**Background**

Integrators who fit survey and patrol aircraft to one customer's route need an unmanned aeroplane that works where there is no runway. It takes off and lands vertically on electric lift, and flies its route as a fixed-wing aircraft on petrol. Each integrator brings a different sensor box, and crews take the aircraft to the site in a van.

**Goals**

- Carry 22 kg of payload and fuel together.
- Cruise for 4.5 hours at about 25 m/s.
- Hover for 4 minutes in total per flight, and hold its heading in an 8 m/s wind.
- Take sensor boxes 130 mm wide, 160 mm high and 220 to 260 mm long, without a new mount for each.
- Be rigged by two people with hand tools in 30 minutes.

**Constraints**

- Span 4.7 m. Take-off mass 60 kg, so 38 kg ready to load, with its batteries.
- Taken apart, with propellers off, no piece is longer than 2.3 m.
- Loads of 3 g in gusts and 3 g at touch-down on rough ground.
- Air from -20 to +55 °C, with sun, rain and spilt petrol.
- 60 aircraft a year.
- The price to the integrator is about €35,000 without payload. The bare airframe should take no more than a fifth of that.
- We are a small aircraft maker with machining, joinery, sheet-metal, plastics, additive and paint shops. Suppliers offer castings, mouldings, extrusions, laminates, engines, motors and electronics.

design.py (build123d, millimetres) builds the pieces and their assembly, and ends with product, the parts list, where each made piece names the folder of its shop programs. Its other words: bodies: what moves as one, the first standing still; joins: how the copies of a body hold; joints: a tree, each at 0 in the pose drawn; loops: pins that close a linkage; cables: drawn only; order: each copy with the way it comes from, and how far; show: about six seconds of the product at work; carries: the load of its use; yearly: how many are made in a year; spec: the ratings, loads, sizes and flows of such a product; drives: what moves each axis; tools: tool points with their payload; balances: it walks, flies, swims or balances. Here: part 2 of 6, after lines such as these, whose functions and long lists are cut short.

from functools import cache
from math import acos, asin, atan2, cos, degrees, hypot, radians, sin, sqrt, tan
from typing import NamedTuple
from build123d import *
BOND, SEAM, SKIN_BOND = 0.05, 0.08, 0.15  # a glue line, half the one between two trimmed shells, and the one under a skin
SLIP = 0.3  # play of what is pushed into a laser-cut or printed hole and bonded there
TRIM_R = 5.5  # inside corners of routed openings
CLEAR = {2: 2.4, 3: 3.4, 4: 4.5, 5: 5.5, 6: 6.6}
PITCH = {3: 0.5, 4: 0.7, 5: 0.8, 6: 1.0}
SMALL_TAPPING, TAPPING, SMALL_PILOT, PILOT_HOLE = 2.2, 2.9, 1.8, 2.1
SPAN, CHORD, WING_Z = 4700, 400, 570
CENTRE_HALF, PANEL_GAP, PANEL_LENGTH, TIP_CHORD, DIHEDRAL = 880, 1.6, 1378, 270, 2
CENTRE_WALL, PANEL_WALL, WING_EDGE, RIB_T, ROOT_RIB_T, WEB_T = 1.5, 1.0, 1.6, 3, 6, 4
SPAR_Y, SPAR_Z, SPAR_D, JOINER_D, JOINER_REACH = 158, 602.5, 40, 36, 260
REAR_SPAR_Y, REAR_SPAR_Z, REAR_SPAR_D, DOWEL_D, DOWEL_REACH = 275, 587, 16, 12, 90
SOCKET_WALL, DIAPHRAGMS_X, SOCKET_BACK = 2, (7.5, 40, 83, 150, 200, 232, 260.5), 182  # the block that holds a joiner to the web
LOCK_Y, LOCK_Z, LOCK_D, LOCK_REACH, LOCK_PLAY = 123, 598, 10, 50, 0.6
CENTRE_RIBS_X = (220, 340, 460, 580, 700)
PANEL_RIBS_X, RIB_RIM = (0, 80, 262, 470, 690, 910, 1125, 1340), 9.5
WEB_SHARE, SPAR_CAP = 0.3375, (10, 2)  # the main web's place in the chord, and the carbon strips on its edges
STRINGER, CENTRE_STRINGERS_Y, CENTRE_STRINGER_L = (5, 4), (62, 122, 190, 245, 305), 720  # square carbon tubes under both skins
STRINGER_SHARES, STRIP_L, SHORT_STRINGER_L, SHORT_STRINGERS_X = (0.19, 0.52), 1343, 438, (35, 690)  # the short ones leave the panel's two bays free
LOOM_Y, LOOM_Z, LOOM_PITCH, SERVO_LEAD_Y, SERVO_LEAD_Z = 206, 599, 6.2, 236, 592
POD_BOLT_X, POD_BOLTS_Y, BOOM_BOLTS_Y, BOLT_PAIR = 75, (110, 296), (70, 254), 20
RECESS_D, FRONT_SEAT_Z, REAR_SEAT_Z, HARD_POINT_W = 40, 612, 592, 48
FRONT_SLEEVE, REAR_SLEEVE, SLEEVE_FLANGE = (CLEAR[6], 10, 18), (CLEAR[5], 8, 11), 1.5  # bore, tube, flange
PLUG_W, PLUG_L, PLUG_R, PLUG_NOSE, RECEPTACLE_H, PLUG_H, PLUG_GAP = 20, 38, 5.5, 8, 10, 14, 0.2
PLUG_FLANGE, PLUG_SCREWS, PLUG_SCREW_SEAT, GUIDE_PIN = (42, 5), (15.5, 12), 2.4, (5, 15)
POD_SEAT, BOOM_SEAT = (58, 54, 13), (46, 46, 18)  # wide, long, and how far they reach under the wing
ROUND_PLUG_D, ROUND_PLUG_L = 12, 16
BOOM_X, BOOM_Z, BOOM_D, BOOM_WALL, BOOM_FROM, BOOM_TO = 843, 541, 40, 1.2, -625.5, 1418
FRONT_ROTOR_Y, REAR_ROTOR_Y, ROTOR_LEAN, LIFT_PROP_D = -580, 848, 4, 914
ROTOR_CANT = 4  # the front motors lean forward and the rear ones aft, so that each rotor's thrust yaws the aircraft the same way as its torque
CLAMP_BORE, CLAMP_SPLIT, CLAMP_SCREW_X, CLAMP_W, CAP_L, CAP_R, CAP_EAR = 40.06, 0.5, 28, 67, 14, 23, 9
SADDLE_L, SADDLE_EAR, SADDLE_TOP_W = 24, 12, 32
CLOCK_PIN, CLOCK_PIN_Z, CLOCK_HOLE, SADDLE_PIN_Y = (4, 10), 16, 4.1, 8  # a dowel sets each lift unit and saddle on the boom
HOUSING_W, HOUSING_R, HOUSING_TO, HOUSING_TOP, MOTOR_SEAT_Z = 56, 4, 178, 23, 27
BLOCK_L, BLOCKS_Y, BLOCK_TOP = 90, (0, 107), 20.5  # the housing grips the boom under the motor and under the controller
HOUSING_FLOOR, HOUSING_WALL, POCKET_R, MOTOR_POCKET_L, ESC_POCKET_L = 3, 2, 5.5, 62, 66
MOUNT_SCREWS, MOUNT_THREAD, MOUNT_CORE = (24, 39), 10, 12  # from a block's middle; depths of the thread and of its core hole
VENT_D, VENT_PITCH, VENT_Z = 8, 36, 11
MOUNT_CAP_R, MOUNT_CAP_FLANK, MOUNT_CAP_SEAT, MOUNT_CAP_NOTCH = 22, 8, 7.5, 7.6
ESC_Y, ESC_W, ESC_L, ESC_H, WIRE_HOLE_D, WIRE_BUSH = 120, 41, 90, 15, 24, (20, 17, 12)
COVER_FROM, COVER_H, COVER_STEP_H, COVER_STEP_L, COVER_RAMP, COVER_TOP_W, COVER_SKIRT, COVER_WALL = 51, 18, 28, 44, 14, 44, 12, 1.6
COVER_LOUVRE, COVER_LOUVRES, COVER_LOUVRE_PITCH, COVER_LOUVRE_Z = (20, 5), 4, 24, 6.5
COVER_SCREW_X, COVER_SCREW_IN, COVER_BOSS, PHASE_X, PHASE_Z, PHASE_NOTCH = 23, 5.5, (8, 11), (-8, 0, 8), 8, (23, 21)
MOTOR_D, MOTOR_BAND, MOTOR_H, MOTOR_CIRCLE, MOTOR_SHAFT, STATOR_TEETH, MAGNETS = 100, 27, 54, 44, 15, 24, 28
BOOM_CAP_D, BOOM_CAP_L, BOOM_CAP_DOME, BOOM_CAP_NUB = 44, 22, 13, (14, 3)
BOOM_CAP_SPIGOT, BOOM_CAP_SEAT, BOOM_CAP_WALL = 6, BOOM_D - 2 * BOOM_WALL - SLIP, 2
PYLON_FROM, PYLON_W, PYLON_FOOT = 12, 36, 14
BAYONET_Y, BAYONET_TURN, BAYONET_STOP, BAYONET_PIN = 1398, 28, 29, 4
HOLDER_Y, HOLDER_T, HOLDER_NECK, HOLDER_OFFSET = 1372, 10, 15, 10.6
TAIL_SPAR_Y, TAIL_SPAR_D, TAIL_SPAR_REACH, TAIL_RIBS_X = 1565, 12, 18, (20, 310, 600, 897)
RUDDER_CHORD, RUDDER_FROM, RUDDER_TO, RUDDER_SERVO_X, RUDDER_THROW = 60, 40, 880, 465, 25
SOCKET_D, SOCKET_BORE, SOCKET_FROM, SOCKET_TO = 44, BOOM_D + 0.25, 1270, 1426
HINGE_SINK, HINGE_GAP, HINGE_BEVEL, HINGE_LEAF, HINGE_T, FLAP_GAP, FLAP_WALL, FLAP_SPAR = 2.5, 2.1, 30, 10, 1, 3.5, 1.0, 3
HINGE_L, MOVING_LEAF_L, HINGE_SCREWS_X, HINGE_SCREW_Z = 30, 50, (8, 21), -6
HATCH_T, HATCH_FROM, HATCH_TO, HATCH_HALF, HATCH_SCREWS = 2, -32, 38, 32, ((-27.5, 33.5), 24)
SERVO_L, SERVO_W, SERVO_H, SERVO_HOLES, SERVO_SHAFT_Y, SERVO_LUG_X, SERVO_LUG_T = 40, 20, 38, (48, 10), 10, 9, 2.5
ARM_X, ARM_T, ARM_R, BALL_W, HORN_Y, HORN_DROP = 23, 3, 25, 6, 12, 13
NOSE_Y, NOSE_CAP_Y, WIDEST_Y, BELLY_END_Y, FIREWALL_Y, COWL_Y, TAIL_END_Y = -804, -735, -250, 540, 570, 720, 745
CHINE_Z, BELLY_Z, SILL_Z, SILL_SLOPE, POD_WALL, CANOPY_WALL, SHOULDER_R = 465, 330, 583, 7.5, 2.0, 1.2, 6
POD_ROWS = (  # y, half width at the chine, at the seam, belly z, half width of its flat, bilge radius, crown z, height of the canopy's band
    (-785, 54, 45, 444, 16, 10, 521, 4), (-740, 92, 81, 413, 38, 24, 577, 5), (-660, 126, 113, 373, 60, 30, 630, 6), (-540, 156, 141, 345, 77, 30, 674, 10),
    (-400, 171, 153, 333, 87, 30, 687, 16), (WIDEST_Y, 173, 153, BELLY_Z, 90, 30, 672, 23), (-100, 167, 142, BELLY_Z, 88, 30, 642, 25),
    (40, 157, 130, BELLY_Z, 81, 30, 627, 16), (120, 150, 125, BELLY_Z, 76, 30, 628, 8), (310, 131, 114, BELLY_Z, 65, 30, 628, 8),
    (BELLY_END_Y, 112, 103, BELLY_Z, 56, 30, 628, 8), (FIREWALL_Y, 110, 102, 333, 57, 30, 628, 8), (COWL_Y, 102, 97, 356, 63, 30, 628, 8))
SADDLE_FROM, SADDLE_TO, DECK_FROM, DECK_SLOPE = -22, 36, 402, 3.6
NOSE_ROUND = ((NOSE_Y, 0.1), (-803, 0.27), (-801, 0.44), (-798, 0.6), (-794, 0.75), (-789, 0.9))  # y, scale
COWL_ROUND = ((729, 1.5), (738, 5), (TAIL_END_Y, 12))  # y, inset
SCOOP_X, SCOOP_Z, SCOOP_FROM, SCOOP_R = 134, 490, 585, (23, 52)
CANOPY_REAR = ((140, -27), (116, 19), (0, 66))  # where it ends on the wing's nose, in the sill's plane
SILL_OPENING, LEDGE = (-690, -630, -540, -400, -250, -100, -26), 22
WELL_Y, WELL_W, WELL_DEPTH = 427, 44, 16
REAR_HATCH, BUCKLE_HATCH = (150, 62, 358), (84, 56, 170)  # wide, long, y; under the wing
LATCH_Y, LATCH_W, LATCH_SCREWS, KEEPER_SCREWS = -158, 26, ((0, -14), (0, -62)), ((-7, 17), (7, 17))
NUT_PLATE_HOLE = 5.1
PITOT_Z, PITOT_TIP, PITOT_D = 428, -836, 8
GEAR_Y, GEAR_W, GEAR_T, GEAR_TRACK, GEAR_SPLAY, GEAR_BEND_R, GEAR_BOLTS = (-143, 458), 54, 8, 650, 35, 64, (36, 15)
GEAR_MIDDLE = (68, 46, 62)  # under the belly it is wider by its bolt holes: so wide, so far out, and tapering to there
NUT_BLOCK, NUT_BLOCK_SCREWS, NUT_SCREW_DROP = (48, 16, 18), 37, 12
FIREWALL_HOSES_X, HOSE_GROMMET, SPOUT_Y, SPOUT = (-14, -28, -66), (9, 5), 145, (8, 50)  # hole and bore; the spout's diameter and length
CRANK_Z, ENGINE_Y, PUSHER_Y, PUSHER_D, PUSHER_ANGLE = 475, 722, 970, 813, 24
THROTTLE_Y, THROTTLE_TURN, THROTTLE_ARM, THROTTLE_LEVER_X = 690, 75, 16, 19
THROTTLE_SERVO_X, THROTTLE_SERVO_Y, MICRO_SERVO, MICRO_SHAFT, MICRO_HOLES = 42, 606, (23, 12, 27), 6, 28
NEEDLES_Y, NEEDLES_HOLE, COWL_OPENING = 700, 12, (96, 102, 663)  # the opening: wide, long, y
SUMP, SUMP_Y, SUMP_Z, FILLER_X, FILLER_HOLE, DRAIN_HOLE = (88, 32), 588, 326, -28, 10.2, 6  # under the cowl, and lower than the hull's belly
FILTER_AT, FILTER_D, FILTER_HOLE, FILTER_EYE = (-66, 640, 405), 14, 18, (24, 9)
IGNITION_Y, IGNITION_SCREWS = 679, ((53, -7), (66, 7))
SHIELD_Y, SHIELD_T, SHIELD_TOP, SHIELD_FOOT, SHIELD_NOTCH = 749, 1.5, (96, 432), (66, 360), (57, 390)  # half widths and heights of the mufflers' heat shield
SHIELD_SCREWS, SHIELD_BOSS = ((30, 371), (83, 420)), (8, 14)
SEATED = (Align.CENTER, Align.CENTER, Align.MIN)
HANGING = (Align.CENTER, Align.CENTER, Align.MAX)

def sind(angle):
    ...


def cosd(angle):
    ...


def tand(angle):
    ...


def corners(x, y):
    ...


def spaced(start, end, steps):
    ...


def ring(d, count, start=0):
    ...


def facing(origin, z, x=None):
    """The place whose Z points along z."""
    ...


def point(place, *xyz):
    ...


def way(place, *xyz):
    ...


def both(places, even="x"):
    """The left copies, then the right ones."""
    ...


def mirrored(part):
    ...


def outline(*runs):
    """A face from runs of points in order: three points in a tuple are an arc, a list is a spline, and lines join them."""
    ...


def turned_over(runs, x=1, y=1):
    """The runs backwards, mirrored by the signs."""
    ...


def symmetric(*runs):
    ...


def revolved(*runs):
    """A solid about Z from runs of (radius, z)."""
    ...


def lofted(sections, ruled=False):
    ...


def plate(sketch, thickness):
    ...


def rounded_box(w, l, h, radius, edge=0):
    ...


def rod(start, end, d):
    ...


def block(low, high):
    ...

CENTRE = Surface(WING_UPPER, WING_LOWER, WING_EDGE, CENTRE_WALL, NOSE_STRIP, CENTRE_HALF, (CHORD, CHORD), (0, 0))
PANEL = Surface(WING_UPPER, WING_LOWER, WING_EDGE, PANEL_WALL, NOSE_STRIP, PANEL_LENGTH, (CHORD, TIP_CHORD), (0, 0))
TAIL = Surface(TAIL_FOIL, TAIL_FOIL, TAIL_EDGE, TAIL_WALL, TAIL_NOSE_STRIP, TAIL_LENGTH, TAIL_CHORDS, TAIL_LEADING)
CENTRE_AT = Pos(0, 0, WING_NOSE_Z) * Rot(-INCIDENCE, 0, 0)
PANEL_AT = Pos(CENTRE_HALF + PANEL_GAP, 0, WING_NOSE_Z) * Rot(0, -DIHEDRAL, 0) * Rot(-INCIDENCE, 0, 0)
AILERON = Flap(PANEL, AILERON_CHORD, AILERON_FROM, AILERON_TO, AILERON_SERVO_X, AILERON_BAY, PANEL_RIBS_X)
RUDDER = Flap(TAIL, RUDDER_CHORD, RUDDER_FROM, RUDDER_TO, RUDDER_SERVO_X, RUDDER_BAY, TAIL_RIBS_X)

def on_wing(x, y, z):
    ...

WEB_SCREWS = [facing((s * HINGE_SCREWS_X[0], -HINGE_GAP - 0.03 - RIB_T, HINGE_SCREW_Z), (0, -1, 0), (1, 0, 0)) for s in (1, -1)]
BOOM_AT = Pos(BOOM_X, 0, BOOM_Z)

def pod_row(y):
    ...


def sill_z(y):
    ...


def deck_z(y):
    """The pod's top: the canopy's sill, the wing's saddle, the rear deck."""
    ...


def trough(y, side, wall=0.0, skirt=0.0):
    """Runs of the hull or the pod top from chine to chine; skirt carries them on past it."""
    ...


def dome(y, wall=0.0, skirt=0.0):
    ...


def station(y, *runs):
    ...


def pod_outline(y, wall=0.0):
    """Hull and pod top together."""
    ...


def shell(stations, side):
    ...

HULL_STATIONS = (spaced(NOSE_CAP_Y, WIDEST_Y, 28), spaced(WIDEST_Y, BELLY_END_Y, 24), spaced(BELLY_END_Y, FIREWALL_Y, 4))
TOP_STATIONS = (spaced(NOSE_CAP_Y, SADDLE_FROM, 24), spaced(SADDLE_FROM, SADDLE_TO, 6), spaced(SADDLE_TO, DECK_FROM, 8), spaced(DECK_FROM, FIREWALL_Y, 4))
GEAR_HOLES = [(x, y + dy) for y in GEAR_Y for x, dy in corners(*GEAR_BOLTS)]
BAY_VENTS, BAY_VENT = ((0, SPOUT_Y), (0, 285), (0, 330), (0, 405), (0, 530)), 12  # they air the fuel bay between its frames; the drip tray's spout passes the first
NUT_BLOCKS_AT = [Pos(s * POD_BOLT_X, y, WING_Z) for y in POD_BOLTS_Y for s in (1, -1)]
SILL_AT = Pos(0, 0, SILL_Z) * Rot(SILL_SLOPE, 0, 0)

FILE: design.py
CANOPY_STATIONS = spaced(NOSE_CAP_Y - 20, CANOPY_REAR[2][1] + 24, 28)
CANOPY_FRONT = NOSE_CAP_Y / cosd(SILL_SLOPE) + 0.6


def latch_place():
    """On the pod's side at the seam: Y up the wall, Z outward."""
    seam, ahead, behind = (Vector(pod_row(y)[1], y, sill_z(y)) for y in (LATCH_Y, LATCH_Y - 10, LATCH_Y + 10))
    up = (seam - Vector(pod_row(LATCH_Y)[0], LATCH_Y, CHINE_Z)).normalized()
    out = (behind - ahead).cross(up).normalized()
    return facing(seam, out, up.cross(out))


LATCH_AT = latch_place()


def latch_holes(screws):
    return both([LATCH_AT * Pos(*at) for at in screws])


@cache
def make_hull():
    with BuildPart() as hull:
        add([shell(stations, -1) for stations in HULL_STATIONS])
        with Locations(*[(x, y, BELLY_Z) for x, y in GEAR_HOLES]):
            Cylinder(CLEAR[6] / 2, 10, mode=Mode.SUBTRACT)
        with Locations(*[(x, y, BELLY_Z) for x, y in BAY_VENTS]):
            Cylinder(BAY_VENT / 2, 10, mode=Mode.SUBTRACT)
    return hull.part


def pod_top_openings():
    """The cabin's opening inside the sill, the windows for the wing's plugs and nut blocks, two hand holes and the switch well."""
    with BuildSketch() as openings:
        edge = [(pod_row(y)[1] - LEDGE, y) for y in SILL_OPENING]
        add(symmetric(*edge))
        fillet(openings.vertices(), 25)
        with Locations((POD_BOLT_X, LOOM_Y), (-POD_BOLT_X, LOOM_Y)):
            RectangleRounded(PLUG_FLANGE[0] + 1, PLUG_L + 1, TRIM_R)
        with Locations(*[(place.position.X, place.position.Y) for place in NUT_BLOCKS_AT]):
            RectangleRounded(NUT_BLOCK[0] + 5, NUT_BLOCK[1] + 5, TRIM_R)
        for wide, long, y in (REAR_HATCH, BUCKLE_HATCH):
            with Locations((0, y)):
                RectangleRounded(wide, long, 15)
        with Locations((0, WELL_Y)):
            RectangleRounded(WELL_W - 3, WELL_W - 3, TRIM_R)
    return openings.sketch


@cache
def make_pod_top():
    with BuildPart() as top:
        add([shell(stations, 1) for stations in TOP_STATIONS])
        extrude(pod_top_openings(), 2 * WING_Z, dir=(0, 0, 1), mode=Mode.SUBTRACT)
        with Locations(*latch_holes(LATCH_SCREWS)):
            Cylinder(NUT_PLATE_HOLE / 2, 10, mode=Mode.SUBTRACT)
    return top.part


def canopy_plan():
    corner, shoulder, crown = CANOPY_REAR
    with BuildSketch() as plan:
        add(outline((CHORD, CANOPY_FRONT), (CHORD, corner[1]), corner, (shoulder, crown, (-shoulder[0], shoulder[1])), (-corner[0], corner[1]), (-CHORD, corner[1]), (-CHORD, CANOPY_FRONT)))
    return plan.sketch


@cache
def make_canopy():
    """Built on the plane of the sill."""
    level = SILL_AT.inverse()
    with BuildPart() as canopy:
        add(lofted([level * station(y, *dome(y), *turned_over(dome(y, CANOPY_WALL))) for y in CANOPY_STATIONS]))
        extrude(canopy_plan(), CHORD, dir=(0, 0, 1), both=True, mode=Mode.INTERSECT)
        with Locations(*[level * hole for hole in latch_holes(KEEPER_SCREWS)]):
            Cylinder(NUT_PLATE_HOLE / 2, 10, mode=Mode.SUBTRACT)
    return canopy.part


def shrunk(runs, x, z, about):
    move = lambda p: (p[0] * x, about + (p[1] - about) * z)
    return [move(run) if isinstance(run[0], (int, float)) else type(run)(move(p) for p in run) for run in runs]


TONGUE, TONGUE_PLAY, CANOPY_FRAME_T, SILL_PAINT = (40, 5), 0.7, 3, 0.3  # the frame leaves room for the filler and paint on the sill


@cache
def make_nose_cap():
    # The blunt nose is a piece of its own, since no sheet draws so deep
    first, lip = POD_ROWS[0][0], NOSE_CAP_Y + 10
    whole = lambda y: [*dome(y), *turned_over(trough(y, -1))]
    room = lambda y, wall=POD_WALL: [dome(y, wall)[2], *turned_over(trough(y, -1, wall))]
    with BuildPart() as cap:
        add(lofted([station(y, *shrunk(whole(first), f, f, CHINE_Z + 2)) for y, f in NOSE_ROUND] + [station(y, *whole(y)) for y in spaced(first, NOSE_CAP_Y - BOND, 12)]))
        add(SILL_AT * block((-CHORD, CANOPY_FRONT - 0.6, 0), (CHORD, 0, CHORD)), mode=Mode.SUBTRACT)
        add(lofted([station(y, *pod_outline(y, POD_WALL + 0.2)) for y in (NOSE_CAP_Y - 1, lip)], True))
        with BuildPart(mode=Mode.SUBTRACT):
            add(lofted([station(y + 3, *shrunk(room(first + POD_WALL), f, f, CHINE_Z + 2)) for y, f in NOSE_ROUND[2:]]
                       + [station(y, *room(y)) for y in spaced(first + POD_WALL, NOSE_CAP_Y - 3, 9)]))
            # the wall is twice as thick where the canopy's seat is cut into it
            add(SILL_AT * block((-CHORD, CANOPY_FRONT - 0.6 - POD_WALL, -POD_WALL), (CHORD, 0, CHORD)), mode=Mode.SUBTRACT)
            add(lofted([station(y, *room(y, 2 * POD_WALL)) for y in spaced(NOSE_CAP_Y - 18, lip + 1, 3)]))
            # a shelf with the slot for the canopy's tongue, and the pitot's bush
            add(SILL_AT * block((-CHORD, CANOPY_FRONT - TONGUE[1] - 4, -4.5), (CHORD, 0, CANOPY_FRAME_T + 3)), mode=Mode.SUBTRACT)
            add(rod((0, NOSE_Y, PITOT_Z), (0, lip + 2, PITOT_Z), PITOT_D + 6), mode=Mode.SUBTRACT)
        add(SILL_AT * block((-TONGUE[0] / 2 - TONGUE_PLAY, CANOPY_FRONT - TONGUE[1] - 2, -TONGUE_PLAY), (TONGUE[0] / 2 + TONGUE_PLAY, 0, CANOPY_FRAME_T + TONGUE_PLAY)), mode=Mode.SUBTRACT)
        add(rod((0, NOSE_Y, PITOT_Z), (0, lip + 2, PITOT_Z), PITOT_D + SLIP), mode=Mode.SUBTRACT)
    return cap.part


def deck_place(y):
    return Pos(0, y, deck_z(y)) * Rot(-DECK_SLOPE, 0, 0)


IGNITION_HOLES = [(s * x, y) for x, y in IGNITION_SCREWS for s in (1, -1)]
SHIELD_HOLES = [(s * x, z) for x, z in SHIELD_SCREWS for s in (1, -1)]
THROTTLE_EYE = (THROTTLE_ARM * sind(THROTTLE_TURN / 2), THROTTLE_ARM * cosd(THROTTLE_TURN / 2))  # aft and up from its shaft, with the throttle shut


@cache
def make_cowl():
    # The pod's end is a piece of its own, since its two air scoops would lock a forming tool
    half, high = pod_row(COWL_Y)[0], (deck_z(COWL_Y) - pod_row(COWL_Y)[2]) / 2

    def rounded(y, wall, inset):
        return station(y, *shrunk(pod_outline(COWL_Y, wall), 1 - inset / half, 1 - inset / high, deck_z(COWL_Y) - high))

    def body(wall, start, past):
        rounding = [rounded(y + past * (y == TAIL_END_Y), wall, inset * (1.2 if wall else 1)) for y, inset in ((COWL_Y, 0), *COWL_ROUND)]
        return [lofted([station(y, *pod_outline(y, wall)) for y in (start, 620, 670, COWL_Y)]), lofted(rounding)]

    def scoops(wall):
        return [Solid.make_cone(SCOOP_R[0] + wall, SCOOP_R[1] + wall, TAIL_END_Y + 2 - SCOOP_FROM, Plane((s * SCOOP_X, SCOOP_FROM, SCOOP_Z), z_dir=(0, 1, 0))) for s in (1, -1)]

    def sump(wall):
        return Pos(0, SUMP_Y, SUMP_Z + wall) * rounded_box(SUMP[0] - 2 * wall, SUMP[1] - 2 * wall, 16, 10 - wall)

    eye, (eye_d, eye_l) = facing(FILTER_AT, (0, 1, 0), (1, 0, 0)), FILTER_EYE
    with BuildPart() as cowl:
        add([*body(0, FIREWALL_Y + BOND, 0), sump(0)])
        add(scoops(0), mode=Mode.SUBTRACT)
        with BuildPart(mode=Mode.SUBTRACT):
            add([*body(POD_WALL, FIREWALL_Y + 3, 0.5), sump(POD_WALL)])
            # the rear opening has a straight land
            extrude(rounded(COWL_Y, POD_WALL, COWL_ROUND[-1][1]), SHIELD_Y - COWL_Y, dir=(0, 1, 0))
            add(scoops(POD_WALL), mode=Mode.SUBTRACT)
            # an eye on the right wall holds the fuel filter
            with Locations(eye):
                Cylinder(eye_d / 2, eye_l, mode=Mode.SUBTRACT)
                Box(half, 2 * POD_WALL, eye_l, align=(Align.MAX, Align.CENTER, Align.CENTER), mode=Mode.SUBTRACT)
        with Locations(eye):
            Cylinder(FILTER_HOLE / 2, 2 * eye_l, mode=Mode.SUBTRACT)
        # the flange that is bonded to the firewall
        extrude(station(FIREWALL_Y, *shrunk(pod_outline(FIREWALL_Y), 0.88, 0.88, CHINE_Z - 15)), 4, dir=(0, 1, 0), mode=Mode.SUBTRACT)
        with Locations(*[deck_place(IGNITION_Y) * Pos(*at) for at in IGNITION_HOLES]):
            Cylinder(CLEAR[3] / 2, 10, mode=Mode.SUBTRACT)
        # ways for a screwdriver to the carburettor's needles and the throttle's link
        for y, z in ((NEEDLES_Y, CRANK_Z), (THROTTLE_SERVO_Y + THROTTLE_EYE[0], CRANK_Z + THROTTLE_EYE[1])):
            add(rod((0, y, z), (-CHORD, y, z), NEEDLES_HOLE), mode=Mode.SUBTRACT)
        # the sump carries the filler and the tank's vent, and drains spilt fuel: nylon bears petrol, which the hull's ASA does not
        for x, d in ((FILLER_X, FILLER_HOLE), (0, HOSE_GROMMET[0]), (-FILLER_X, DRAIN_HOLE)):
            with Locations((x, SUMP_Y, SUMP_Z)):
                Cylinder(d / 2, 3 * POD_WALL, mode=Mode.SUBTRACT)
        # the opening underneath lets air in, and a hand to the choke, the filter and its hoses
        with Locations((0, COWL_OPENING[2])):
            add(rounded_box(*COWL_OPENING[:2], CHINE_Z, 12), mode=Mode.SUBTRACT)
        # four bosses hold the heat shield off the rim
        with Locations(*[facing((x, SHIELD_Y, z), (0, 1, 0), (1, 0, 0)) for x, z in SHIELD_HOLES]):
            Cylinder(SHIELD_BOSS[0] / 2, SHIELD_BOSS[1], align=HANGING)
            Cylinder(0.4 * TAPPING, SHIELD_BOSS[1] - 3, align=HANGING, mode=Mode.SUBTRACT)
    return cowl.part


def make_heat_shield():
    """Bright sheet between the mufflers and the cowl's rim, with air on both its sides; its notch clears the crankcase."""
    with BuildSketch() as shield:
        add(symmetric(SHIELD_FOOT, (SHIELD_TOP[0], SHIELD_NOTCH[1]), SHIELD_TOP, (SHIELD_NOTCH[0], SHIELD_TOP[1]), SHIELD_NOTCH))
        fillet(shield.vertices(), 8)
        with Locations(*SHIELD_HOLES):
            Circle(CLEAR[3] / 2, mode=Mode.SUBTRACT)
    return plate(shield.sketch, SHIELD_T)


def gear_outline():
    """Half the width of the arch's flat top, and the length of each leg's straight."""
    outer, drop = GEAR_BEND_R + GEAR_T, BELLY_Z - GEAR_T * sind(GEAR_SPLAY)
    leg = (drop - outer * (1 - sind(GEAR_SPLAY))) / cosd(GEAR_SPLAY)
    return GEAR_TRACK / 2 - leg * sind(GEAR_SPLAY) - outer * cosd(GEAR_SPLAY), leg


def gear_middle():
    wide, straight, taper = GEAR_MIDDLE
    return symmetric((straight, -wide / 2), (taper, -GEAR_W / 2), (taper, GEAR_W / 2), (straight, wide / 2))


def make_landing_arch():
    flat, leg = gear_outline()
    bend = lambda r: tuple((flat + r * sind(a), r * cosd(a) - GEAR_BEND_R - GEAR_T) for a in (0, (90 - GEAR_SPLAY) / 2, 90 - GEAR_SPLAY))
    foot = lambda r: (bend(r)[2][0] + leg * sind(GEAR_SPLAY), bend(r)[2][1] - leg * cosd(GEAR_SPLAY))
    outer, inner = GEAR_BEND_R + GEAR_T, GEAR_BEND_R
    with BuildPart() as arch:
        extrude(Plane.XZ * symmetric(bend(outer), foot(outer), foot(inner), bend(inner)[::-1]), GEAR_W / 2, both=True)
        extrude(gear_middle(), GEAR_T, dir=(0, 0, -1))
        with Locations(*corners(*GEAR_BOLTS)):
            Hole(CLEAR[6] / 2)
    return arch.part


# ---------------------------------------------------------------- booms and lift units

LIFT_UNITS_AT = both([BOOM_AT * Pos(0, y) * Rot(0, ROTOR_LEAN, 0) * Rot(0, 0, turn) for y, turn in ((FRONT_ROTOR_Y, 0), (REAR_ROTOR_Y, 180))])
WIRE_HOLES_Y = (FRONT_ROTOR_Y + ESC_Y, REAR_ROTOR_Y - ESC_Y)
CLAMP_HOLES = [(CLAMP_SCREW_X, 0), (-CLAMP_SCREW_X, 0)]
PLUG_HOLES = corners(*PLUG_SCREWS)
# From the boom's origin: where the dowels of the two lift units and the two saddles cross its axis
CLOCK_PINS = [BOOM_AT.inverse() * unit * Pos(0, MOUNT_SCREWS[1]) for unit in LIFT_UNITS_AT[:2]] + [Pos(0, y + SADDLE_PIN_Y) for y in BOOM_BOLTS_Y]
BAYONET_REACH = BOOM_D / 2 * sin(radians(BAYONET_STOP) + asin(BAYONET_PIN / BOOM_D))


def bayonet_slot():
    """The pin comes in along the crown and turns inboard, to a stop just past where the tail's halves meet."""
    mouth = BAYONET_PIN + 1.5
    with BuildSketch() as slot:
        with Locations(((mouth / 2 - BAYONET_REACH) / 2, BAYONET_Y)):
            SlotOverall(BAYONET_REACH + mouth / 2, BAYONET_PIN + 0.2)
        with Locations((0, BAYONET_Y)):
            Rectangle(mouth, BOOM_TO - BAYONET_Y + 4, align=(Align.CENTER, Align.MIN))
    return slot.sketch


def boom_openings():
    """The plug's window, the holes for the controllers' wires and the upper bayonet slot."""
    with BuildSketch() as openings:
        with Locations((0, LOOM_Y)):
            RectangleRounded(PLUG_W + 0.6, PLUG_L + 0.6, PLUG_R)
        with Locations(*[(0, y) for y in WIRE_HOLES_Y]):
            Circle(WIRE_HOLE_D / 2)
        add(bayonet_slot())
    return openings.sketch


@cache
def make_left_boom():
    with BuildPart() as boom:
        with BuildSketch(Plane.XZ.offset(-BOOM_FROM)):
            Circle(BOOM_D / 2)
            Circle(BOOM_D / 2 - BOOM_WALL, mode=Mode.SUBTRACT)
        extrude(amount=BOOM_FROM - BOOM_TO)
        extrude(boom_openings(), BOOM_D, mode=Mode.SUBTRACT)
        extrude(Rot(0, 180, 0) * bayonet_slot(), BOOM_D, dir=(0, 0, -1), mode=Mode.SUBTRACT)
        with Locations(*CLOCK_PINS):
            Cylinder(CLOCK_HOLE / 2, BOOM_D, align=SEATED, mode=Mode.SUBTRACT)
    return boom.part


def make_right_boom():
    return mirrored(make_left_boom())


def plug_seat(sizes):
    """A blind-mate plug's flange is screwed down on it; z = 0 is the wing's underside."""
    with BuildPart() as seat:
        with Locations((0, 0, -sizes[2])):
            add(rounded_box(*sizes, 6))
            add(rounded_box(PLUG_W + 0.6, PLUG_L + 0.6, sizes[2], PLUG_R), mode=Mode.SUBTRACT)
        with Locations((0, 0, -PLUG_GAP - PLUG_FLANGE[1])):
            add(rounded_box(PLUG_FLANGE[0] + 0.6, PLUG_L + 0.6, sizes[2], PLUG_R), mode=Mode.SUBTRACT)
        with Locations(*PLUG_HOLES):
            Hole(0.4 * TAPPING)
    return seat.part


def make_pod_plug_seat():
    with BuildPart() as seat:
        add(plug_seat(POD_SEAT))
        split(bisect_by=Plane.XY.offset(-POD_WALL - BOND), keep=Keep.BOTTOM)
    return seat.part


def make_boom_plug_seat():
    with BuildPart() as seat:
        add(plug_seat(BOOM_SEAT))
        split(bisect_by=Plane.XY.offset(-PLUG_GAP - PLUG_FLANGE[1]), keep=Keep.BOTTOM)
        with Locations((0, 0, BOOM_Z - WING_Z)):
            Cylinder(BOOM_D / 2 + BOND, CHORD, rotation=(90, 0, 0), mode=Mode.SUBTRACT)
    return seat.part


def make_boom_cap():
    r, nub, seat, top = BOOM_CAP_D / 2, BOOM_CAP_NUB[0] / 2, BOOM_CAP_SEAT / 2, BOOM_CAP_L - BOOM_CAP_NUB[1]
    wall = BOOM_CAP_WALL
    dome = lambda inset: tuple((r - BOOM_CAP_DOME + (BOOM_CAP_DOME - inset) * sind(a), top - BOOM_CAP_DOME + (BOOM_CAP_DOME - inset) * cosd(a)) for a in (0, 45, 90))
    with BuildPart() as cap:
        add(revolved((0, BOOM_CAP_L), (nub - 1, BOOM_CAP_L), (nub, BOOM_CAP_L - 1), (nub, top), dome(0), (r, 0), (seat, 0), (seat, 1 - BOOM_CAP_SPIGOT),
                     (seat - 1, -BOOM_CAP_SPIGOT), (0, -BOOM_CAP_SPIGOT)))
        add(revolved((0, top - wall), dome(wall), (r - wall, wall), (seat - wall, wall), (seat - wall, -BOOM_CAP_SPIGOT), (0, -BOOM_CAP_SPIGOT)), mode=Mode.SUBTRACT)
    return cap.part


MOTOR_SEAT = Pos(0, 0, MOTOR_SEAT_Z) * Rot(ROTOR_CANT, 0, 0)
MOTOR_HOLES, CAP_HOLES = ring(MOTOR_CIRCLE, 4, 45), corners(*MOUNT_SCREWS)
HOUSING_HOLES = [(x, middle + y) for middle in BLOCKS_Y for x, y in CAP_HOLES]
VENTS_Y = [middle + s * VENT_PITCH / 2 for middle in BLOCKS_Y for s in (-1, 1)]
COVER_SCREWS = [(s * COVER_SCREW_X, y) for y in (COVER_FROM + COVER_SCREW_IN, HOUSING_TO - COVER_SCREW_IN) for s in (1, -1)]


def housing_plan(start, end, inset=0):
    with BuildSketch() as plan:
        with Locations((0, (start + end) / 2)):
            RectangleRounded(HOUSING_W - 2 * inset, end - start - 2 * inset, HOUSING_R - inset)
    return plan.sketch


def block_plan(middle=0):
    return housing_plan(middle - BLOCK_L / 2, middle + BLOCK_L / 2)


def pocket_plan(length, middle=0):
    with BuildSketch() as plan:
        with Locations((0, middle)):
            RectangleRounded(HOUSING_W - 2 * HOUSING_WALL, length, POCKET_R)
    return plan.sketch

def make_motor_housing():
    """One body for the motor and its controller. Y runs along the boom's axis, from the motor to the controller."""
    with BuildPart() as housing:
        extrude(Plane.XY.offset(CLAMP_SPLIT) * block_plan(), 2 * MOTOR_SEAT_Z)
        split(bisect_by=Plane(MOTOR_SEAT), keep=Keep.BOTTOM)
        extrude(Plane.XY.offset(CLAMP_SPLIT) * block_plan(BLOCKS_Y[1]), BLOCK_TOP - CLAMP_SPLIT)
        extrude(Plane.XY.offset(BLOCK_TOP) * housing_plan(0, HOUSING_TO), HOUSING_TOP - BLOCK_TOP)
        Cylinder(CLAMP_BORE / 2, 4 * HOUSING_TO, rotation=(90, 0, 0), mode=Mode.SUBTRACT)
        # each block is hollow between its two seats on the boom
        extrude(Plane(MOTOR_SEAT).offset(-HOUSING_FLOOR) * pocket_plan(MOTOR_POCKET_L), -2 * MOTOR_SEAT_Z, mode=Mode.SUBTRACT)
        extrude(pocket_plan(ESC_POCKET_L, BLOCKS_Y[1]), BLOCK_TOP, mode=Mode.SUBTRACT)
        with Locations((0, ESC_Y)):
            Hole(WIRE_BUSH[0] / 2)
        with Locations(*[MOTOR_SEAT * Pos(*at) for at in MOTOR_HOLES]):
            Cylinder(CLEAR[4] / 2, 3 * HOUSING_FLOOR, mode=Mode.SUBTRACT)
        with Locations(*[(x, y, CLAMP_SPLIT) for x, y in HOUSING_HOLES]):
            Cylinder(4 / 2, MOUNT_THREAD, align=SEATED, mode=Mode.SUBTRACT)
            Cylinder((4 - PITCH[4]) / 2, MOUNT_CORE, align=SEATED, mode=Mode.SUBTRACT)
        with Locations(*COVER_SCREWS):
            Hole(CLEAR[3] / 2)
        with Locations(*[(0, y, VENT_Z) for y in VENTS_Y]):
            Cylinder(VENT_D / 2, 2 * HOUSING_W, rotation=(0, 90, 0), mode=Mode.SUBTRACT)
        with Locations((0, MOUNT_SCREWS[1])):
            Hole((CLOCK_PIN[0] - 0.02) / 2)
    return housing.part


# From straight down, where the cap's round back runs into its sloping flanks
MOUNT_CAP_ARC = degrees(atan2(HOUSING_W / 2, MOUNT_CAP_FLANK) - acos(MOUNT_CAP_R / hypot(HOUSING_W / 2, MOUNT_CAP_FLANK)))


def make_mount_cap():
    """The lower half of a block of the motor housing, flush with it; its four screws are sunk in notches."""
    back = tuple((MOUNT_CAP_R * sind(a), -MOUNT_CAP_R * cosd(a)) for a in (MOUNT_CAP_ARC, 0, -MOUNT_CAP_ARC))
    flank = [(HOUSING_W / 2, -CLAMP_SPLIT), (HOUSING_W / 2, -MOUNT_CAP_FLANK)]
    with BuildPart() as cap:
        extrude(Plane.XZ * outline(clamp_bore(-1), *flank, back, *turned_over(flank, x=-1)), BLOCK_L / 2, both=True)
        extrude(block_plan(), -BOOM_D, mode=Mode.INTERSECT)
        with BuildSketch(Plane.XY.offset(-MOUNT_CAP_SEAT)):
            with Locations(*corners(HOUSING_W / 2, MOUNT_SCREWS[1])):
                SlotCenterToCenter(HOUSING_W - 2 * MOUNT_SCREWS[0], MOUNT_CAP_NOTCH)
        extrude(amount=-BOOM_D, mode=Mode.SUBTRACT)
        with Locations(*CAP_HOLES):
            Hole(CLEAR[4] / 2)
    return cap.part


def clamp_bore(side):
    """Half the bore from the split to its crown."""
    r = CLAMP_BORE / 2
    x = sqrt(r * r - CLAMP_SPLIT ** 2)
    return (-x, side * CLAMP_SPLIT), (0, side * r), (x, side * CLAMP_SPLIT)


def tube_cap_outline():
    ear = -CLAMP_SPLIT - CAP_EAR
    x = sqrt(CAP_R ** 2 - ear ** 2)
    with BuildSketch() as cap:
        add(outline(clamp_bore(-1), (CLAMP_W / 2, -CLAMP_SPLIT), (CLAMP_W / 2, ear), ((x, ear), (0, -CAP_R), (-x, ear)), (-CLAMP_W / 2, ear), (-CLAMP_W / 2, -CLAMP_SPLIT)))
        fillet([v for v in cap.vertices() if abs(abs(v.X) - x) < 0.01], 4.2)
    return cap.sketch


def make_tube_cap():
    with BuildPart() as cap:
        extrude(Plane.XZ * tube_cap_outline(), CAP_L / 2, both=True)
        with Locations(*CLAMP_HOLES):
            Hole(CLEAR[5] / 2)
    return cap.part


SADDLE_TOP = WING_Z - BOOM_Z
BOLT_PATTERN = ((0, 6), (BOLT_PAIR / 2, 5), (-BOLT_PAIR / 2, 5))  # x and thread: a block suits the front bolt or the rear pair


def saddle_outline():
    flank = [(CLAMP_W / 2, CLAMP_SPLIT), (CLAMP_W / 2, SADDLE_EAR), (CAP_R - 1, SADDLE_EAR), (SADDLE_TOP_W / 2, SADDLE_TOP)]
    with BuildSketch() as saddle:
        add(outline(clamp_bore(1), *flank, *turned_over(flank, x=-1)))
        fillet([v for v in saddle.vertices() if abs(abs(v.X) - CAP_R + 1) < 0.01], 4.2)
    return saddle.sketch


def make_boom_saddle():
    with BuildPart() as saddle:
        extrude(Plane.XZ * saddle_outline(), SADDLE_L / 2, both=True)
        with Locations(*CLAMP_HOLES):
            Hole(5 / 2)
        for x, thread in BOLT_PATTERN:
            with Locations((x, 0)):
                Hole(thread / 2)
        with Locations((0, SADDLE_PIN_Y)):
            Hole((CLOCK_PIN[0] - 0.02) / 2)
    return saddle.part


def make_controller_cover():
    """Flush with the housing, on which it stands at z = 0; it is raised toward the motor, over the phase wires."""
    def hood(wall):
        front, back, step, half = COVER_FROM - 1, HOUSING_TO + 1, COVER_FROM + COVER_STEP_L - wall / 3, HOUSING_W / 2 + 1
        high, low, lean = COVER_STEP_H - wall, COVER_H - wall, (HOUSING_W - COVER_TOP_W) / 2 / (COVER_STEP_H - COVER_SKIRT)
        with BuildPart() as part:
            extrude(Plane.XY.offset(-wall) * housing_plan(COVER_FROM, HOUSING_TO, wall), 2 * COVER_STEP_H)
            with BuildSketch(Plane.YZ) as side:
                add(outline((front, -wall), (back, -wall), (back, low - 5 - wall / 2), (back - 5 - wall / 2, low), (step + COVER_RAMP, low), (step, high), (front + 5 + wall / 2, high), (front, high - 5 - wall / 2)))
                fillet(side.vertices().filter_by_position(Axis.Y, low - 1, high + 1).filter_by_position(Axis.X, front + 1, back - 1), 6)
            extrude(amount=HOUSING_W, both=True, mode=Mode.INTERSECT)
            extrude(Plane.XZ * symmetric((half - wall, -wall), (half - wall, COVER_SKIRT - 1 / lean), (COVER_TOP_W / 2 - wall - lean, COVER_STEP_H + 1)), 2 * HOUSING_TO, both=True, mode=Mode.INTERSECT)
        return part.part

    with BuildPart() as cover:
        add(hood(0))
        add(hood(COVER_WALL), mode=Mode.SUBTRACT)
        with Locations(*COVER_SCREWS):
            add(rounded_box(COVER_BOSS[0], 2 * COVER_SCREW_IN - COVER_WALL, COVER_BOSS[1], HOUSING_R - COVER_WALL))
            Cylinder(0.4 * TAPPING, COVER_BOSS[1] - 2, align=SEATED, mode=Mode.SUBTRACT)
        with Locations((0, COVER_FROM)):
            Box(PHASE_NOTCH[0], 4 * COVER_WALL, PHASE_NOTCH[1], align=SEATED, mode=Mode.SUBTRACT)
        # louvres in both sides let the rotor's wash past the controller
        with BuildSketch(Plane.YZ):
            with Locations(((COVER_FROM + HOUSING_TO) / 2, COVER_LOUVRE_Z)):
                with GridLocations(COVER_LOUVRE_PITCH, 0, COVER_LOUVRES, 1):
                    SlotOverall(*COVER_LOUVRE)
        extrude(amount=HOUSING_W, both=True, mode=Mode.SUBTRACT)
    return cover.part


def make_pylon():
    """Fairs the front saddle into the wing's underside."""
    back = BOOM_BOLTS_Y[0] - SADDLE_L / 2 - 0.3
    with BuildPart() as pylon:
        with BuildSketch(Plane.XY.offset(PYLON_FOOT)):
            with Locations((0, back)):
                Ellipse(PYLON_W / 2, back - PYLON_FROM)
                Rectangle(CHORD, CHORD, align=(Align.CENTER, Align.MIN), mode=Mode.SUBTRACT)
        extrude(amount=SADDLE_TOP)
        Cylinder(BOOM_D / 2 + BOND, CHORD, rotation=(90, 0, 0), mode=Mode.SUBTRACT)
        add(Pos(0, 0, -BOOM_Z - 0.4) * CENTRE_AT * CENTRE.body(-CHORD, CHORD), mode=Mode.SUBTRACT)
    return pylon.part


def make_tail_socket():
    """Z runs aft; the bayonet pin crosses it along X, and the tail's root shuts both its ends in."""
    length = SOCKET_TO - SOCKET_FROM
    with BuildPart() as socket:
        bore, r = SOCKET_BORE / 2, SOCKET_D / 2
        add(revolved((bore + 0.5, 0), (r - 0.5, 0), (r, 0.5), (r, length - 0.5), (r - 0.5, length), (bore, length), (bore, 0.5)))
        add(rod((-SOCKET_D, 0, BAYONET_Y - SOCKET_FROM), (SOCKET_D, 0, BAYONET_Y - SOCKET_FROM), BAYONET_PIN - 0.02), mode=Mode.SUBTRACT)
    return socket.part


def make_plug_holder():
    """Its neck carries the receptacle past the bayonet pin to the boom's end, where fingers reach it."""
    with BuildPart() as holder:
        Cylinder(BOOM_CAP_SEAT / 2, HOLDER_T, align=SEATED)
        chamfer(holder.edges().filter_by(GeomType.CIRCLE).sort_by(Axis.Z)[0], 0.8)
        with Locations((HOLDER_OFFSET, 0)):
            Cylinder(HOLDER_NECK / 2, BOOM_TO - HOLDER_Y, align=SEATED)
            Hole((ROUND_PLUG_D + SLIP) / 2)
    return holder.part


# ---------------------------------------------------------------- inside the wing and the tail

def lightening(surface, x, front, back, rim=RIB_RIM):
    """A hole with two round ends that keeps a rim to both skins."""
    def end(y, sign):
        r = 5
        for _ in range(8):
            top, bottom = (surface.height(x, y + sign * r, side, surface.wall) for side in (1, -1))
            r = min((top - bottom) / 2 - rim, (back - front) / 3)
        return Vector(y + sign * r, (top + bottom) / 2), r

    (a, ra), (b, rb) = end(front, 1), end(back, -1)
    along, spread = degrees(atan2((b - a).Y, (b - a).X)), degrees(acos((ra - rb) / (b - a).length))
    arc = lambda c, r, *turns: tuple((c.X + r * cosd(along + t), c.Y + r * sind(along + t)) for t in turns)
    return outline(arc(a, ra, spread, 180, -spread), arc(b, rb, -spread, 0, spread))


def rib_t(surface, x):
    """The panel's first two ribs are thicker: they hold its dowel and its lock pin."""
    return ROOT_RIB_T if surface is PANEL and x < DOWEL_REACH else RIB_T


def rib_place(surface, x):
    return facing((x + rib_t(surface, x) / 2, 0, 0), (1, 0, 0), (0, 1, 0))


def skin_slope(surface, x, y, side):
    ahead, behind = (surface.height(x, y + d, side) for d in (-1, 1))
    return degrees(atan2(behind - ahead, 2))


def stringer_place(surface, side, share, start, end):
    """The middle of the face that a stringer turns to the skin: X along it, Z toward the skin."""
    a, b = (Vector(x, share * surface.chord(x), surface.height(x, share * surface.chord(x), side, surface.inside)) for x in (start, end))
    slope = skin_slope(surface, start, a.Y, side)
    return facing((a + b) / 2, side * (b - a).cross(Vector(0, cosd(slope), sind(slope))), b - a)


CENTRE_STRINGERS = [(side, y / CHORD, POD_BOLT_X, BOOM_X) for side in (1, -1) for y in CENTRE_STRINGERS_Y]  # skin, share of the chord, from, to
STRIP_ENDS = (ROOT_RIB_T + 0.1, ROOT_RIB_T + 0.1 + STRIP_L)
LONG_STRINGERS = [(side, share, *STRIP_ENDS) for side, share in ((1, STRINGER_SHARES[0]), (1, STRINGER_SHARES[1]), (-1, STRINGER_SHARES[0]))]
SHORT_STRINGERS = [(-1, STRINGER_SHARES[1], x, x + SHORT_STRINGER_L) for x in SHORT_STRINGERS_X]


def rib_notches(surface, x, stringers):
    """What a rib leaves free for the stringers that cross it."""
    with BuildSketch() as notches:
        for side, share, start, end in stringers:
            y = share * surface.chord(x)
            if start < x < end:
                with Locations(Pos(y, surface.height(x, y, side, surface.inside)) * Rot(0, 0, skin_slope(surface, x, y, side))):
                    Rectangle(STRINGER[0] + (2 * BOND if surface is CENTRE else 0.5), 2 * (STRINGER[0] + BOND))
    return notches.sketch


def centre_rib(end):
    """Threaded on the two spar tubes; the end rib also takes the lock pin and the aileron's receptacle."""
    holes = [(SPAR_Y, SPAR_Z, SPAR_D), (REAR_SPAR_Y, REAR_SPAR_Z, REAR_SPAR_D)]
    holes += [(LOCK_Y, LOCK_Z, LOCK_D + LOCK_PLAY), (SERVO_LEAD_Y, SERVO_LEAD_Z, ROUND_PLUG_D)] * end
    with BuildSketch() as rib:
        add(CENTRE.room(0))
        for y, z, d in holes:
            with Locations((on_wing(0, y, z).Y, on_wing(0, y, z).Z)):
                Circle((d + SLIP) / 2, mode=Mode.SUBTRACT)
        for front, back in ((22, 108),) if end else ((22, 128), (185, 256)):
            add(lightening(CENTRE, 0, front, back), mode=Mode.SUBTRACT)
        if not end:
            add(rib_notches(CENTRE, CENTRE_RIBS_X[0], CENTRE_STRINGERS), mode=Mode.SUBTRACT)
    return plate(rib.sketch, RIB_T)


def make_centre_rib():
    return centre_rib(False)


def make_centre_end_rib():
    return centre_rib(True)


def in_panel(x, y, z):
    """Where a line along the span, at y and z, crosses the panel's station x."""
    back = PANEL_AT.inverse()
    start, along = point(back, 0, y, z), way(back, 1, 0, 0)
    p = start + along * ((x - start.X) / along.X)
    return p.Y, p.Z


def web_y(x):
    return WEB_SHARE * PANEL.chord(x)


def web_halving(x):
    """Height at which a rib's slot and the web's notch meet; the web keeps three quarters of its depth."""
    return (3 * under_cap(x, 1) + under_cap(x, -1)) / 4


def under_cap(x, side, play=0.0):
    """Height of the inner face of the upper (1) or lower (-1) spar cap."""
    return PANEL.height(x, web_y(x), side, PANEL.inside + SPAR_CAP[1] + play)


def cap_slope(side):
    return skin_slope(PANEL, 0, web_y(0), side)


def flap_ribs(flap):
    """The stations of the two whole ribs that the rear web runs between."""
    return max(x for x in flap.ribs if x < flap.start), min(x for x in flap.ribs if x > flap.end)


def rib_blank(flap, x):
    """A rib's outline at its smaller face, and its rear end; along the control surface it ends at the rear web."""
    surface, (first, last) = flap.surface, flap_ribs(flap)
    face, end = min(x, x + rib_t(surface, x), key=surface.chord), None
    if first < x < last:
        end = min(flap.pivot(at).Y for at in (x, x + RIB_T)) - (HINGE_GAP + RIB_T + 0.06) / way(flap.middle, 1, 0, 0).X
    return surface.room(face, end), end or flap.pivot(x).Y - HINGE_GAP - RIB_T


def panel_rib(number, front=-CHORD, back=CHORD):
    """The root rib closes the panel's end; the second stands in two parts, before the web and behind the joiner's block."""
    x = PANEL_RIBS_X[number]
    thickness = rib_t(PANEL, x)
    middle, (blank, end) = x + thickness / 2, rib_blank(AILERON, x)
    holes = [(REAR_SPAR_Y, REAR_SPAR_Z, DOWEL_D), (LOCK_Y, LOCK_Z, LOCK_D)] * (x < DOWEL_REACH) + [(SPAR_Y, SPAR_Z, JOINER_D), (SERVO_LEAD_Y, SERVO_LEAD_Z, ROUND_PLUG_D)] * (x == 0)
    with BuildSketch() as rib:
        add(blank)
        for y, z, d in holes:
            with Locations(in_panel(middle, y, z)):
                Circle((d + SLIP + (thickness - RIB_T / 2) * tand(DIHEDRAL)) / 2, mode=Mode.SUBTRACT)
        add(lightening(PANEL, x, 22, web_y(x) - (28 if x < DOWEL_REACH else 12)), mode=Mode.SUBTRACT)
        if x > JOINER_REACH:
            with Locations((web_y(middle), web_halving(middle))):
                Rectangle(WEB_T + SLIP - thickness * tand(WEB_SWEEP), CHORD, align=(Align.CENTER, Align.MAX), mode=Mode.SUBTRACT)
        if x:
            for side in (1, -1):
                with Locations(Pos(web_y(middle), under_cap(middle, side, BOND)) * Rot(0, 0, cap_slope(side) + 90 * (1 - side))):
                    Rectangle(SPAR_CAP[0] + 0.6, CHORD, align=(Align.CENTER, Align.MIN), mode=Mode.SUBTRACT)
            add(rib_notches(PANEL, middle, LONG_STRINGERS + SHORT_STRINGERS), mode=Mode.SUBTRACT)
            add(lightening(PANEL, x, SOCKET_BACK + 8 if x <= PANEL_RIBS_X[2] else web_y(x) + 12, end - 24 - 24 * (x < JOINER_REACH)), mode=Mode.SUBTRACT)
        with Locations(((front + back) / 2, 0)):
            Rectangle(back - front, CHORD, mode=Mode.INTERSECT)
    return plate(rib.sketch, thickness)


def make_panel_rib_1():
    return panel_rib(0)


def make_panel_rib_2():
    return panel_rib(1, front=SOCKET_BACK + BOND)


def make_nose_rib():
    return panel_rib(1, back=web_y(PANEL_RIBS_X[1] + ROOT_RIB_T) - WEB_T / 2 - 0.02)


def make_panel_rib_3():
    return panel_rib(2)


def make_panel_rib_4():
    return panel_rib(3)


def make_panel_rib_5():
    return panel_rib(4)


def make_panel_rib_6():
    return panel_rib(5)


def make_panel_rib_7():
    return panel_rib(6)


def make_panel_rib_8():
    return panel_rib(7)


WEB_SWEEP = degrees(atan2(web_y(PANEL_LENGTH) - web_y(0), PANEL_LENGTH))
WEB_AT = Pos(0, web_y(0)) * Rot(0, 0, WEB_SWEEP) * Rot(90, 0, 0)


def make_main_web():
    """Whole along the joiner's block, and cross-halved with the ribs beyond it."""
    start, end = STRIP_ENDS
    edge = lambda x, side: (x / cosd(WEB_SWEEP), under_cap(x, side, WEB_T / 2 * abs(tand(cap_slope(side)))))
    with BuildSketch() as web:
        add(outline(edge(start, -1), edge(end, -1), edge(end, 1), edge(start, 1)))
        for x in PANEL_RIBS_X[2:]:
            middle = x + rib_t(PANEL, x) / 2
            with Locations((middle / cosd(WEB_SWEEP), web_halving(middle) - BOND)):
                Rectangle(rib_t(PANEL, x) + SLIP - WEB_T * tand(WEB_SWEEP), CHORD, align=(Align.CENTER, Align.MIN), mode=Mode.SUBTRACT)
    return plate(web.sketch, WEB_T)


def cap_place(side):
    """The middle of a spar cap's inner face: X along the web, Z toward the skin."""
    start, end = (Vector(x, web_y(x), under_cap(x, side)) for x in STRIP_ENDS)
    return facing((start + end) / 2, side * (end - start).cross(Vector(0, cosd(cap_slope(side)), sind(cap_slope(side)))), end - start)


def make_spar_cap():
    with BuildPart() as strip:
        Box(STRIP_L, *SPAR_CAP, align=SEATED)
        chamfer(strip.faces().sort_by(Axis.Z)[-1].edges().filter_by(Axis.X), 0.5)
    return strip.part


@cache
def make_left_joiner_block():
    """Holds the joiner along its whole length: a sleeve, bridged to a wall that is bonded on the web, with diaphragms out to the caps and skins."""
    start, end = ROOT_RIB_T + BOND, PANEL_RIBS_X[2] - BOND
    joiner, face = PANEL_AT.inverse() * facing((PANEL_ROOT_X, SPAR_Y, SPAR_Z), (1, 0, 0), (0, 0, 1)), -WEB_T / 2 - BOND
    with BuildPart() as holder:
        add(joiner * rod((0, 0, 0), (0, 0, end + 5), JOINER_D + 2 * SOCKET_WALL))
        add(joiner * block((-RIB_T / 2, 0, 0), (RIB_T / 2, JOINER_D, end + 5)))
        add(WEB_AT * block((0, -CHORD, face - SOCKET_WALL), (end + 5, CHORD, 0)))
        add([block((x - RIB_T / 2, 0, -CHORD), (x + RIB_T / 2, SOCKET_BACK, CHORD)) for x in DIAPHRAGMS_X])
        add(PANEL.body(start, end, PANEL.inside), mode=Mode.INTERSECT)
        add(WEB_AT * block((-CHORD, -CHORD, face), (CHORD, CHORD, CHORD)), mode=Mode.SUBTRACT)
        for side in (1, -1):
            add(cap_place(side) * block((-SPAN, -SPAR_CAP[0] / 2 - SLIP, -BOND), (SPAN, SPAR_CAP[0] / 2 + SLIP, 2 * SPAR_CAP[1])), mode=Mode.SUBTRACT)
        add(joiner * rod((0, 0, -5), (0, 0, end + 10), JOINER_D + SLIP), mode=Mode.SUBTRACT)
    return holder.part


def make_right_joiner_block():
    return mirrored(make_left_joiner_block())


def stringer(length):
    with BuildPart() as tube:
        with Locations((0, 0, -STRINGER[0] / 2)):
            Box(length, STRINGER[0], STRINGER[0])
            Box(length, STRINGER[1], STRINGER[1], mode=Mode.SUBTRACT)
    return tube.part


def rear_web_place(flap):
    return flap.middle * Pos(0, -HINGE_GAP - 0.03 - RIB_T / 2) * Rot(90, 0, 0)


def rear_web(flap):
    first, last = flap_ribs(flap)
    along, skew = way(flap.middle, 1, 0, 0), way(flap.middle, 0, 1, 0).X
    faces = (-HINGE_GAP - 0.03, -HINGE_GAP - 0.03 - RIB_T)
    start = max((first + rib_t(flap.surface, first) + 0.03 - flap.middle.position.X - y * skew) / along.X for y in faces)
    end = min((last - 0.03 - flap.middle.position.X - y * skew) / along.X for y in faces)
    edge = lambda s, side: (s, flap.skin_z(flap.middle * Pos(s, 0), faces[0], side, flap.surface.inside))
    with BuildSketch() as web:
        add(outline(edge(start, -1), edge(end, -1), edge(end, 1), edge(start, 1)))
        with Locations(*[(screw.position.X, HINGE_SCREW_Z) for screw in flap.hinges(*WEB_SCREWS)]):
            Circle(3.2 / 2, mode=Mode.SUBTRACT)
    return plate(web.sketch, RIB_T)


def make_aileron_web():
    return rear_web(AILERON)


def make_ruddervator_web():
    return rear_web(RUDDER)


def tail_rib(number):
    x = TAIL_RIBS_X[number]
    with BuildSketch() as rib:
        add(rib_blank(RUDDER, x)[0])
        with Locations((TAIL_SPAR_Y, 0)):
            Circle((TAIL_SPAR_D + SLIP) / 2, mode=Mode.SUBTRACT)
        add(lightening(TAIL, x, TAIL.nose(x) + 16, TAIL_SPAR_Y - 14, 4.5), mode=Mode.SUBTRACT)
    return plate(rib.sketch, RIB_T)


def make_tail_rib_1():
    return tail_rib(0)


def make_tail_rib_2():
    return tail_rib(1)


def make_tail_rib_3():
    return tail_rib(2)


def make_tail_rib_4():
    return tail_rib(3)


def hard_point(front, rear, locks):
    """Bonded on both spar tubes and to both skins; it holds the bolts' sleeves and the wing's receptacle."""
    half, top = HARD_POINT_W / 2, WING_Z + CHORD
    start, end = front - RECESS_D / 2 - 4, max(rear + 10, REAR_SPAR_Y + 12)
    upright = lambda x, y, d, low=WING_Z - 1: rod((x, y, low), (x, y, top), d)
    spanwise = lambda y, z, d: rod((-half - 1, y, z), (half + 1, y, z), d)
    pair = (BOLT_PAIR / 2, -BOLT_PAIR / 2)
    with BuildPart() as fitting:
        add(CENTRE_AT * CENTRE.body(-half, half, CENTRE.inside))
        add(block((-CHORD, start, 0), (CHORD, end, top)), mode=Mode.INTERSECT)
        with BuildPart(mode=Mode.SUBTRACT):
            # pockets from both sides leave two flanges, a web, and bosses round every hole
            add([CENTRE_AT * CENTRE.body(a, b, CENTRE_WALL + 2.5) for a, b in ((-half - 1, -WEB_T / 2), (WEB_T / 2, half + 1))])
            add([spanwise(SPAR_Y, SPAR_Z, SPAR_D + 5), spanwise(REAR_SPAR_Y, REAR_SPAR_Z, REAR_SPAR_D + 5), upright(0, front, FRONT_SLEEVE[2] + 2),
                 upright(0, front, RECESS_D + 5, FRONT_SEAT_Z - 5), *(upright(x, rear, REAR_SLEEVE[2] + 5) for x in pair)], mode=Mode.SUBTRACT)
            add(block((-CHORD, LOOM_Y - PLUG_L / 2 - 2.5, 0), (CHORD, LOOM_Y + PLUG_L / 2 + 2.5, WING_Z + PLUG_FLANGE[1] + 7.5)), mode=Mode.SUBTRACT)
            if locks:
                add([spanwise(LOCK_Y, LOCK_Z, LOCK_D + 7), upright(0, LOCK_Y, 14, LOCK_Z)], mode=Mode.SUBTRACT)
        # the receptacle is screwed into a pad from below, and comes out again on its wires
        with Locations((0, LOOM_Y, WING_Z)):
            add(rounded_box(PLUG_FLANGE[0] + 0.6, PLUG_L + 0.6, PLUG_FLANGE[1], PLUG_R), mode=Mode.SUBTRACT)
            add(rounded_box(PLUG_W + 0.6, PLUG_L + 0.6, PLUG_H, PLUG_R), mode=Mode.SUBTRACT)
            for spots, d in ((PLUG_HOLES, 0.8 * TAPPING), ([(s * PLUG_SCREWS[0], 0) for s in (1, -1)], GUIDE_PIN[0] + 1)):
                with Locations(*spots):
                    Cylinder(d / 2, PLUG_H, align=SEATED, mode=Mode.SUBTRACT)
        add(spanwise(SERVO_LEAD_Y, SERVO_LEAD_Z, 10), mode=Mode.SUBTRACT)
        add([spanwise(SPAR_Y, SPAR_Z, SPAR_D + SLIP), spanwise(REAR_SPAR_Y, REAR_SPAR_Z, REAR_SPAR_D + SLIP),
             upright(0, front, FRONT_SLEEVE[1] + SLIP), upright(0, front, RECESS_D, FRONT_SEAT_Z - SLEEVE_FLANGE)], mode=Mode.SUBTRACT)
        for x in pair:
            add([upright(x, rear, REAR_SLEEVE[1] + SLIP), upright(x, rear, REAR_SLEEVE[2] + 0.4, REAR_SEAT_Z - SLEEVE_FLANGE)], mode=Mode.SUBTRACT)
        if locks:
            add([spanwise(LOCK_Y, LOCK_Z, LOCK_D + LOCK_PLAY), upright(0, LOCK_Y, CLEAR[4], LOCK_Z - 8), upright(0, LOCK_Y, 8, FRONT_SEAT_Z)], mode=Mode.SUBTRACT)
    return fitting.part


def make_pod_hard_point():
    return hard_point(*POD_BOLTS_Y, False)


def make_boom_hard_point():
    return hard_point(*BOOM_BOLTS_Y, True)


def sleeve(sizes, length):
    """Carries a wing bolt's clamp through the wing; z = 0 is the face under the bolt's head."""
    bore, tube, flange = (d / 2 for d in sizes)
    return revolved((bore, 0), (flange, 0), (flange, -SLEEVE_FLANGE), (tube, -SLEEVE_FLANGE), (tube, 0.5 - length), (tube - 0.5, -length), (bore, -length))


def make_front_sleeve():
    return sleeve(FRONT_SLEEVE, FRONT_SEAT_Z - WING_Z)


def make_rear_sleeve():
    return sleeve(REAR_SLEEVE, REAR_SEAT_Z - WING_Z)


PANEL_ROOT_X = CENTRE_HALF + PANEL_GAP
LOCK_LENGTH, LOCK_HOLE = LOCK_REACH + DOWEL_REACH, BOOM_X - (PANEL_ROOT_X - LOCK_REACH)


def make_lock_pin():
    r = LOCK_D / 2
    with BuildPart() as pin:
        add(revolved((0, 0), (r - 1, 0), (r, 1), (r, LOCK_LENGTH - 1), (r - 1, LOCK_LENGTH), (0, LOCK_LENGTH)))
        add(rod((-LOCK_D, 0, LOCK_HOLE), (LOCK_D, 0, LOCK_HOLE), 4), mode=Mode.SUBTRACT)
    return pin.part


HATCH_HOLES = [(x, s * HATCH_SCREWS[1]) for x in HATCH_SCREWS[0] for s in (1, -1)]
SERVO_SCREWS = [(x - SERVO_SHAFT_Y, y) for x, y in corners(SERVO_HOLES[0] / 2, SERVO_HOLES[1] / 2)]


def make_servo_hatch():
    with BuildPart() as hatch:
        with Locations(((HATCH_FROM + HATCH_TO) / 2, 0)):
            add(rounded_box(HATCH_TO - HATCH_FROM, 2 * HATCH_HALF, HATCH_T, TRIM_R))
        with Locations(*[(SERVO_LUG_X - 5, s * (SERVO_L / 2 + 4.4), HATCH_T) for s in (1, -1)]):
            Box(10, 8.2, SERVO_W, align=SEATED)
        for y, z in corners(SERVO_HOLES[0] / 2, SERVO_HOLES[1] / 2):
            add(rod((-5, y, HATCH_T + SERVO_W / 2 + z), (SERVO_LUG_X, y, HATCH_T + SERVO_W / 2 + z), 0.8 * TAPPING), mode=Mode.SUBTRACT)
        with BuildSketch():
            with Locations((ARM_X + ARM_T / 2, 0)):
                SlotOverall(2 * SERVO_SHAFT_Y + 30, ARM_T + 2, rotation=90)
            with Locations(*HATCH_HOLES):
                Circle(SMALL_TAPPING / 2 + 0.2)
        extrude(amount=HATCH_T, mode=Mode.SUBTRACT)
    return hatch.part


def make_receiver_hatch():
    with BuildPart() as hatch:
        with Locations(((HATCH_FROM + HATCH_TO) / 2, 0)):
            add(rounded_box(HATCH_TO - HATCH_FROM, 2 * HATCH_HALF, HATCH_T, TRIM_R))
        with Locations(*HATCH_HOLES):
            Hole(SMALL_TAPPING / 2 + 0.2)
    return hatch.part


def servo_frame(floor):
    middle, width = (HATCH_FROM + HATCH_TO) / 2, HATCH_TO - HATCH_FROM
    with BuildPart() as frame:
        with Locations((middle, 0, floor)):
            add(rounded_box(width + 12, 2 * HATCH_HALF + 12, 8 - floor, 8))
        with Locations((middle, 0, HATCH_T - 10)):
            add(rounded_box(width + 0.6, 2 * HATCH_HALF + 0.6, 10, TRIM_R), mode=Mode.SUBTRACT)
        with Locations((middle, 0, -10)):
            add(rounded_box(width - 18, 2 * HATCH_HALF - 3, 20, 3), mode=Mode.SUBTRACT)
        with Locations(*HATCH_HOLES):
            Hole(0.4 * SMALL_TAPPING)
    return frame.part


def make_wing_servo_frame():
    return servo_frame(PANEL.inside)


@cache
def make_left_tail_servo_frame():
    with BuildPart() as frame:
        add(servo_frame(-2))
        add(RUDDER.bay().inverse() * TAIL.body(RUDDER_SERVO_X - 100, RUDDER_SERVO_X + 50, TAIL.inside), mode=Mode.INTERSECT)
    return frame.part


def make_right_tail_servo_frame():
    return mirrored(make_left_tail_servo_frame())
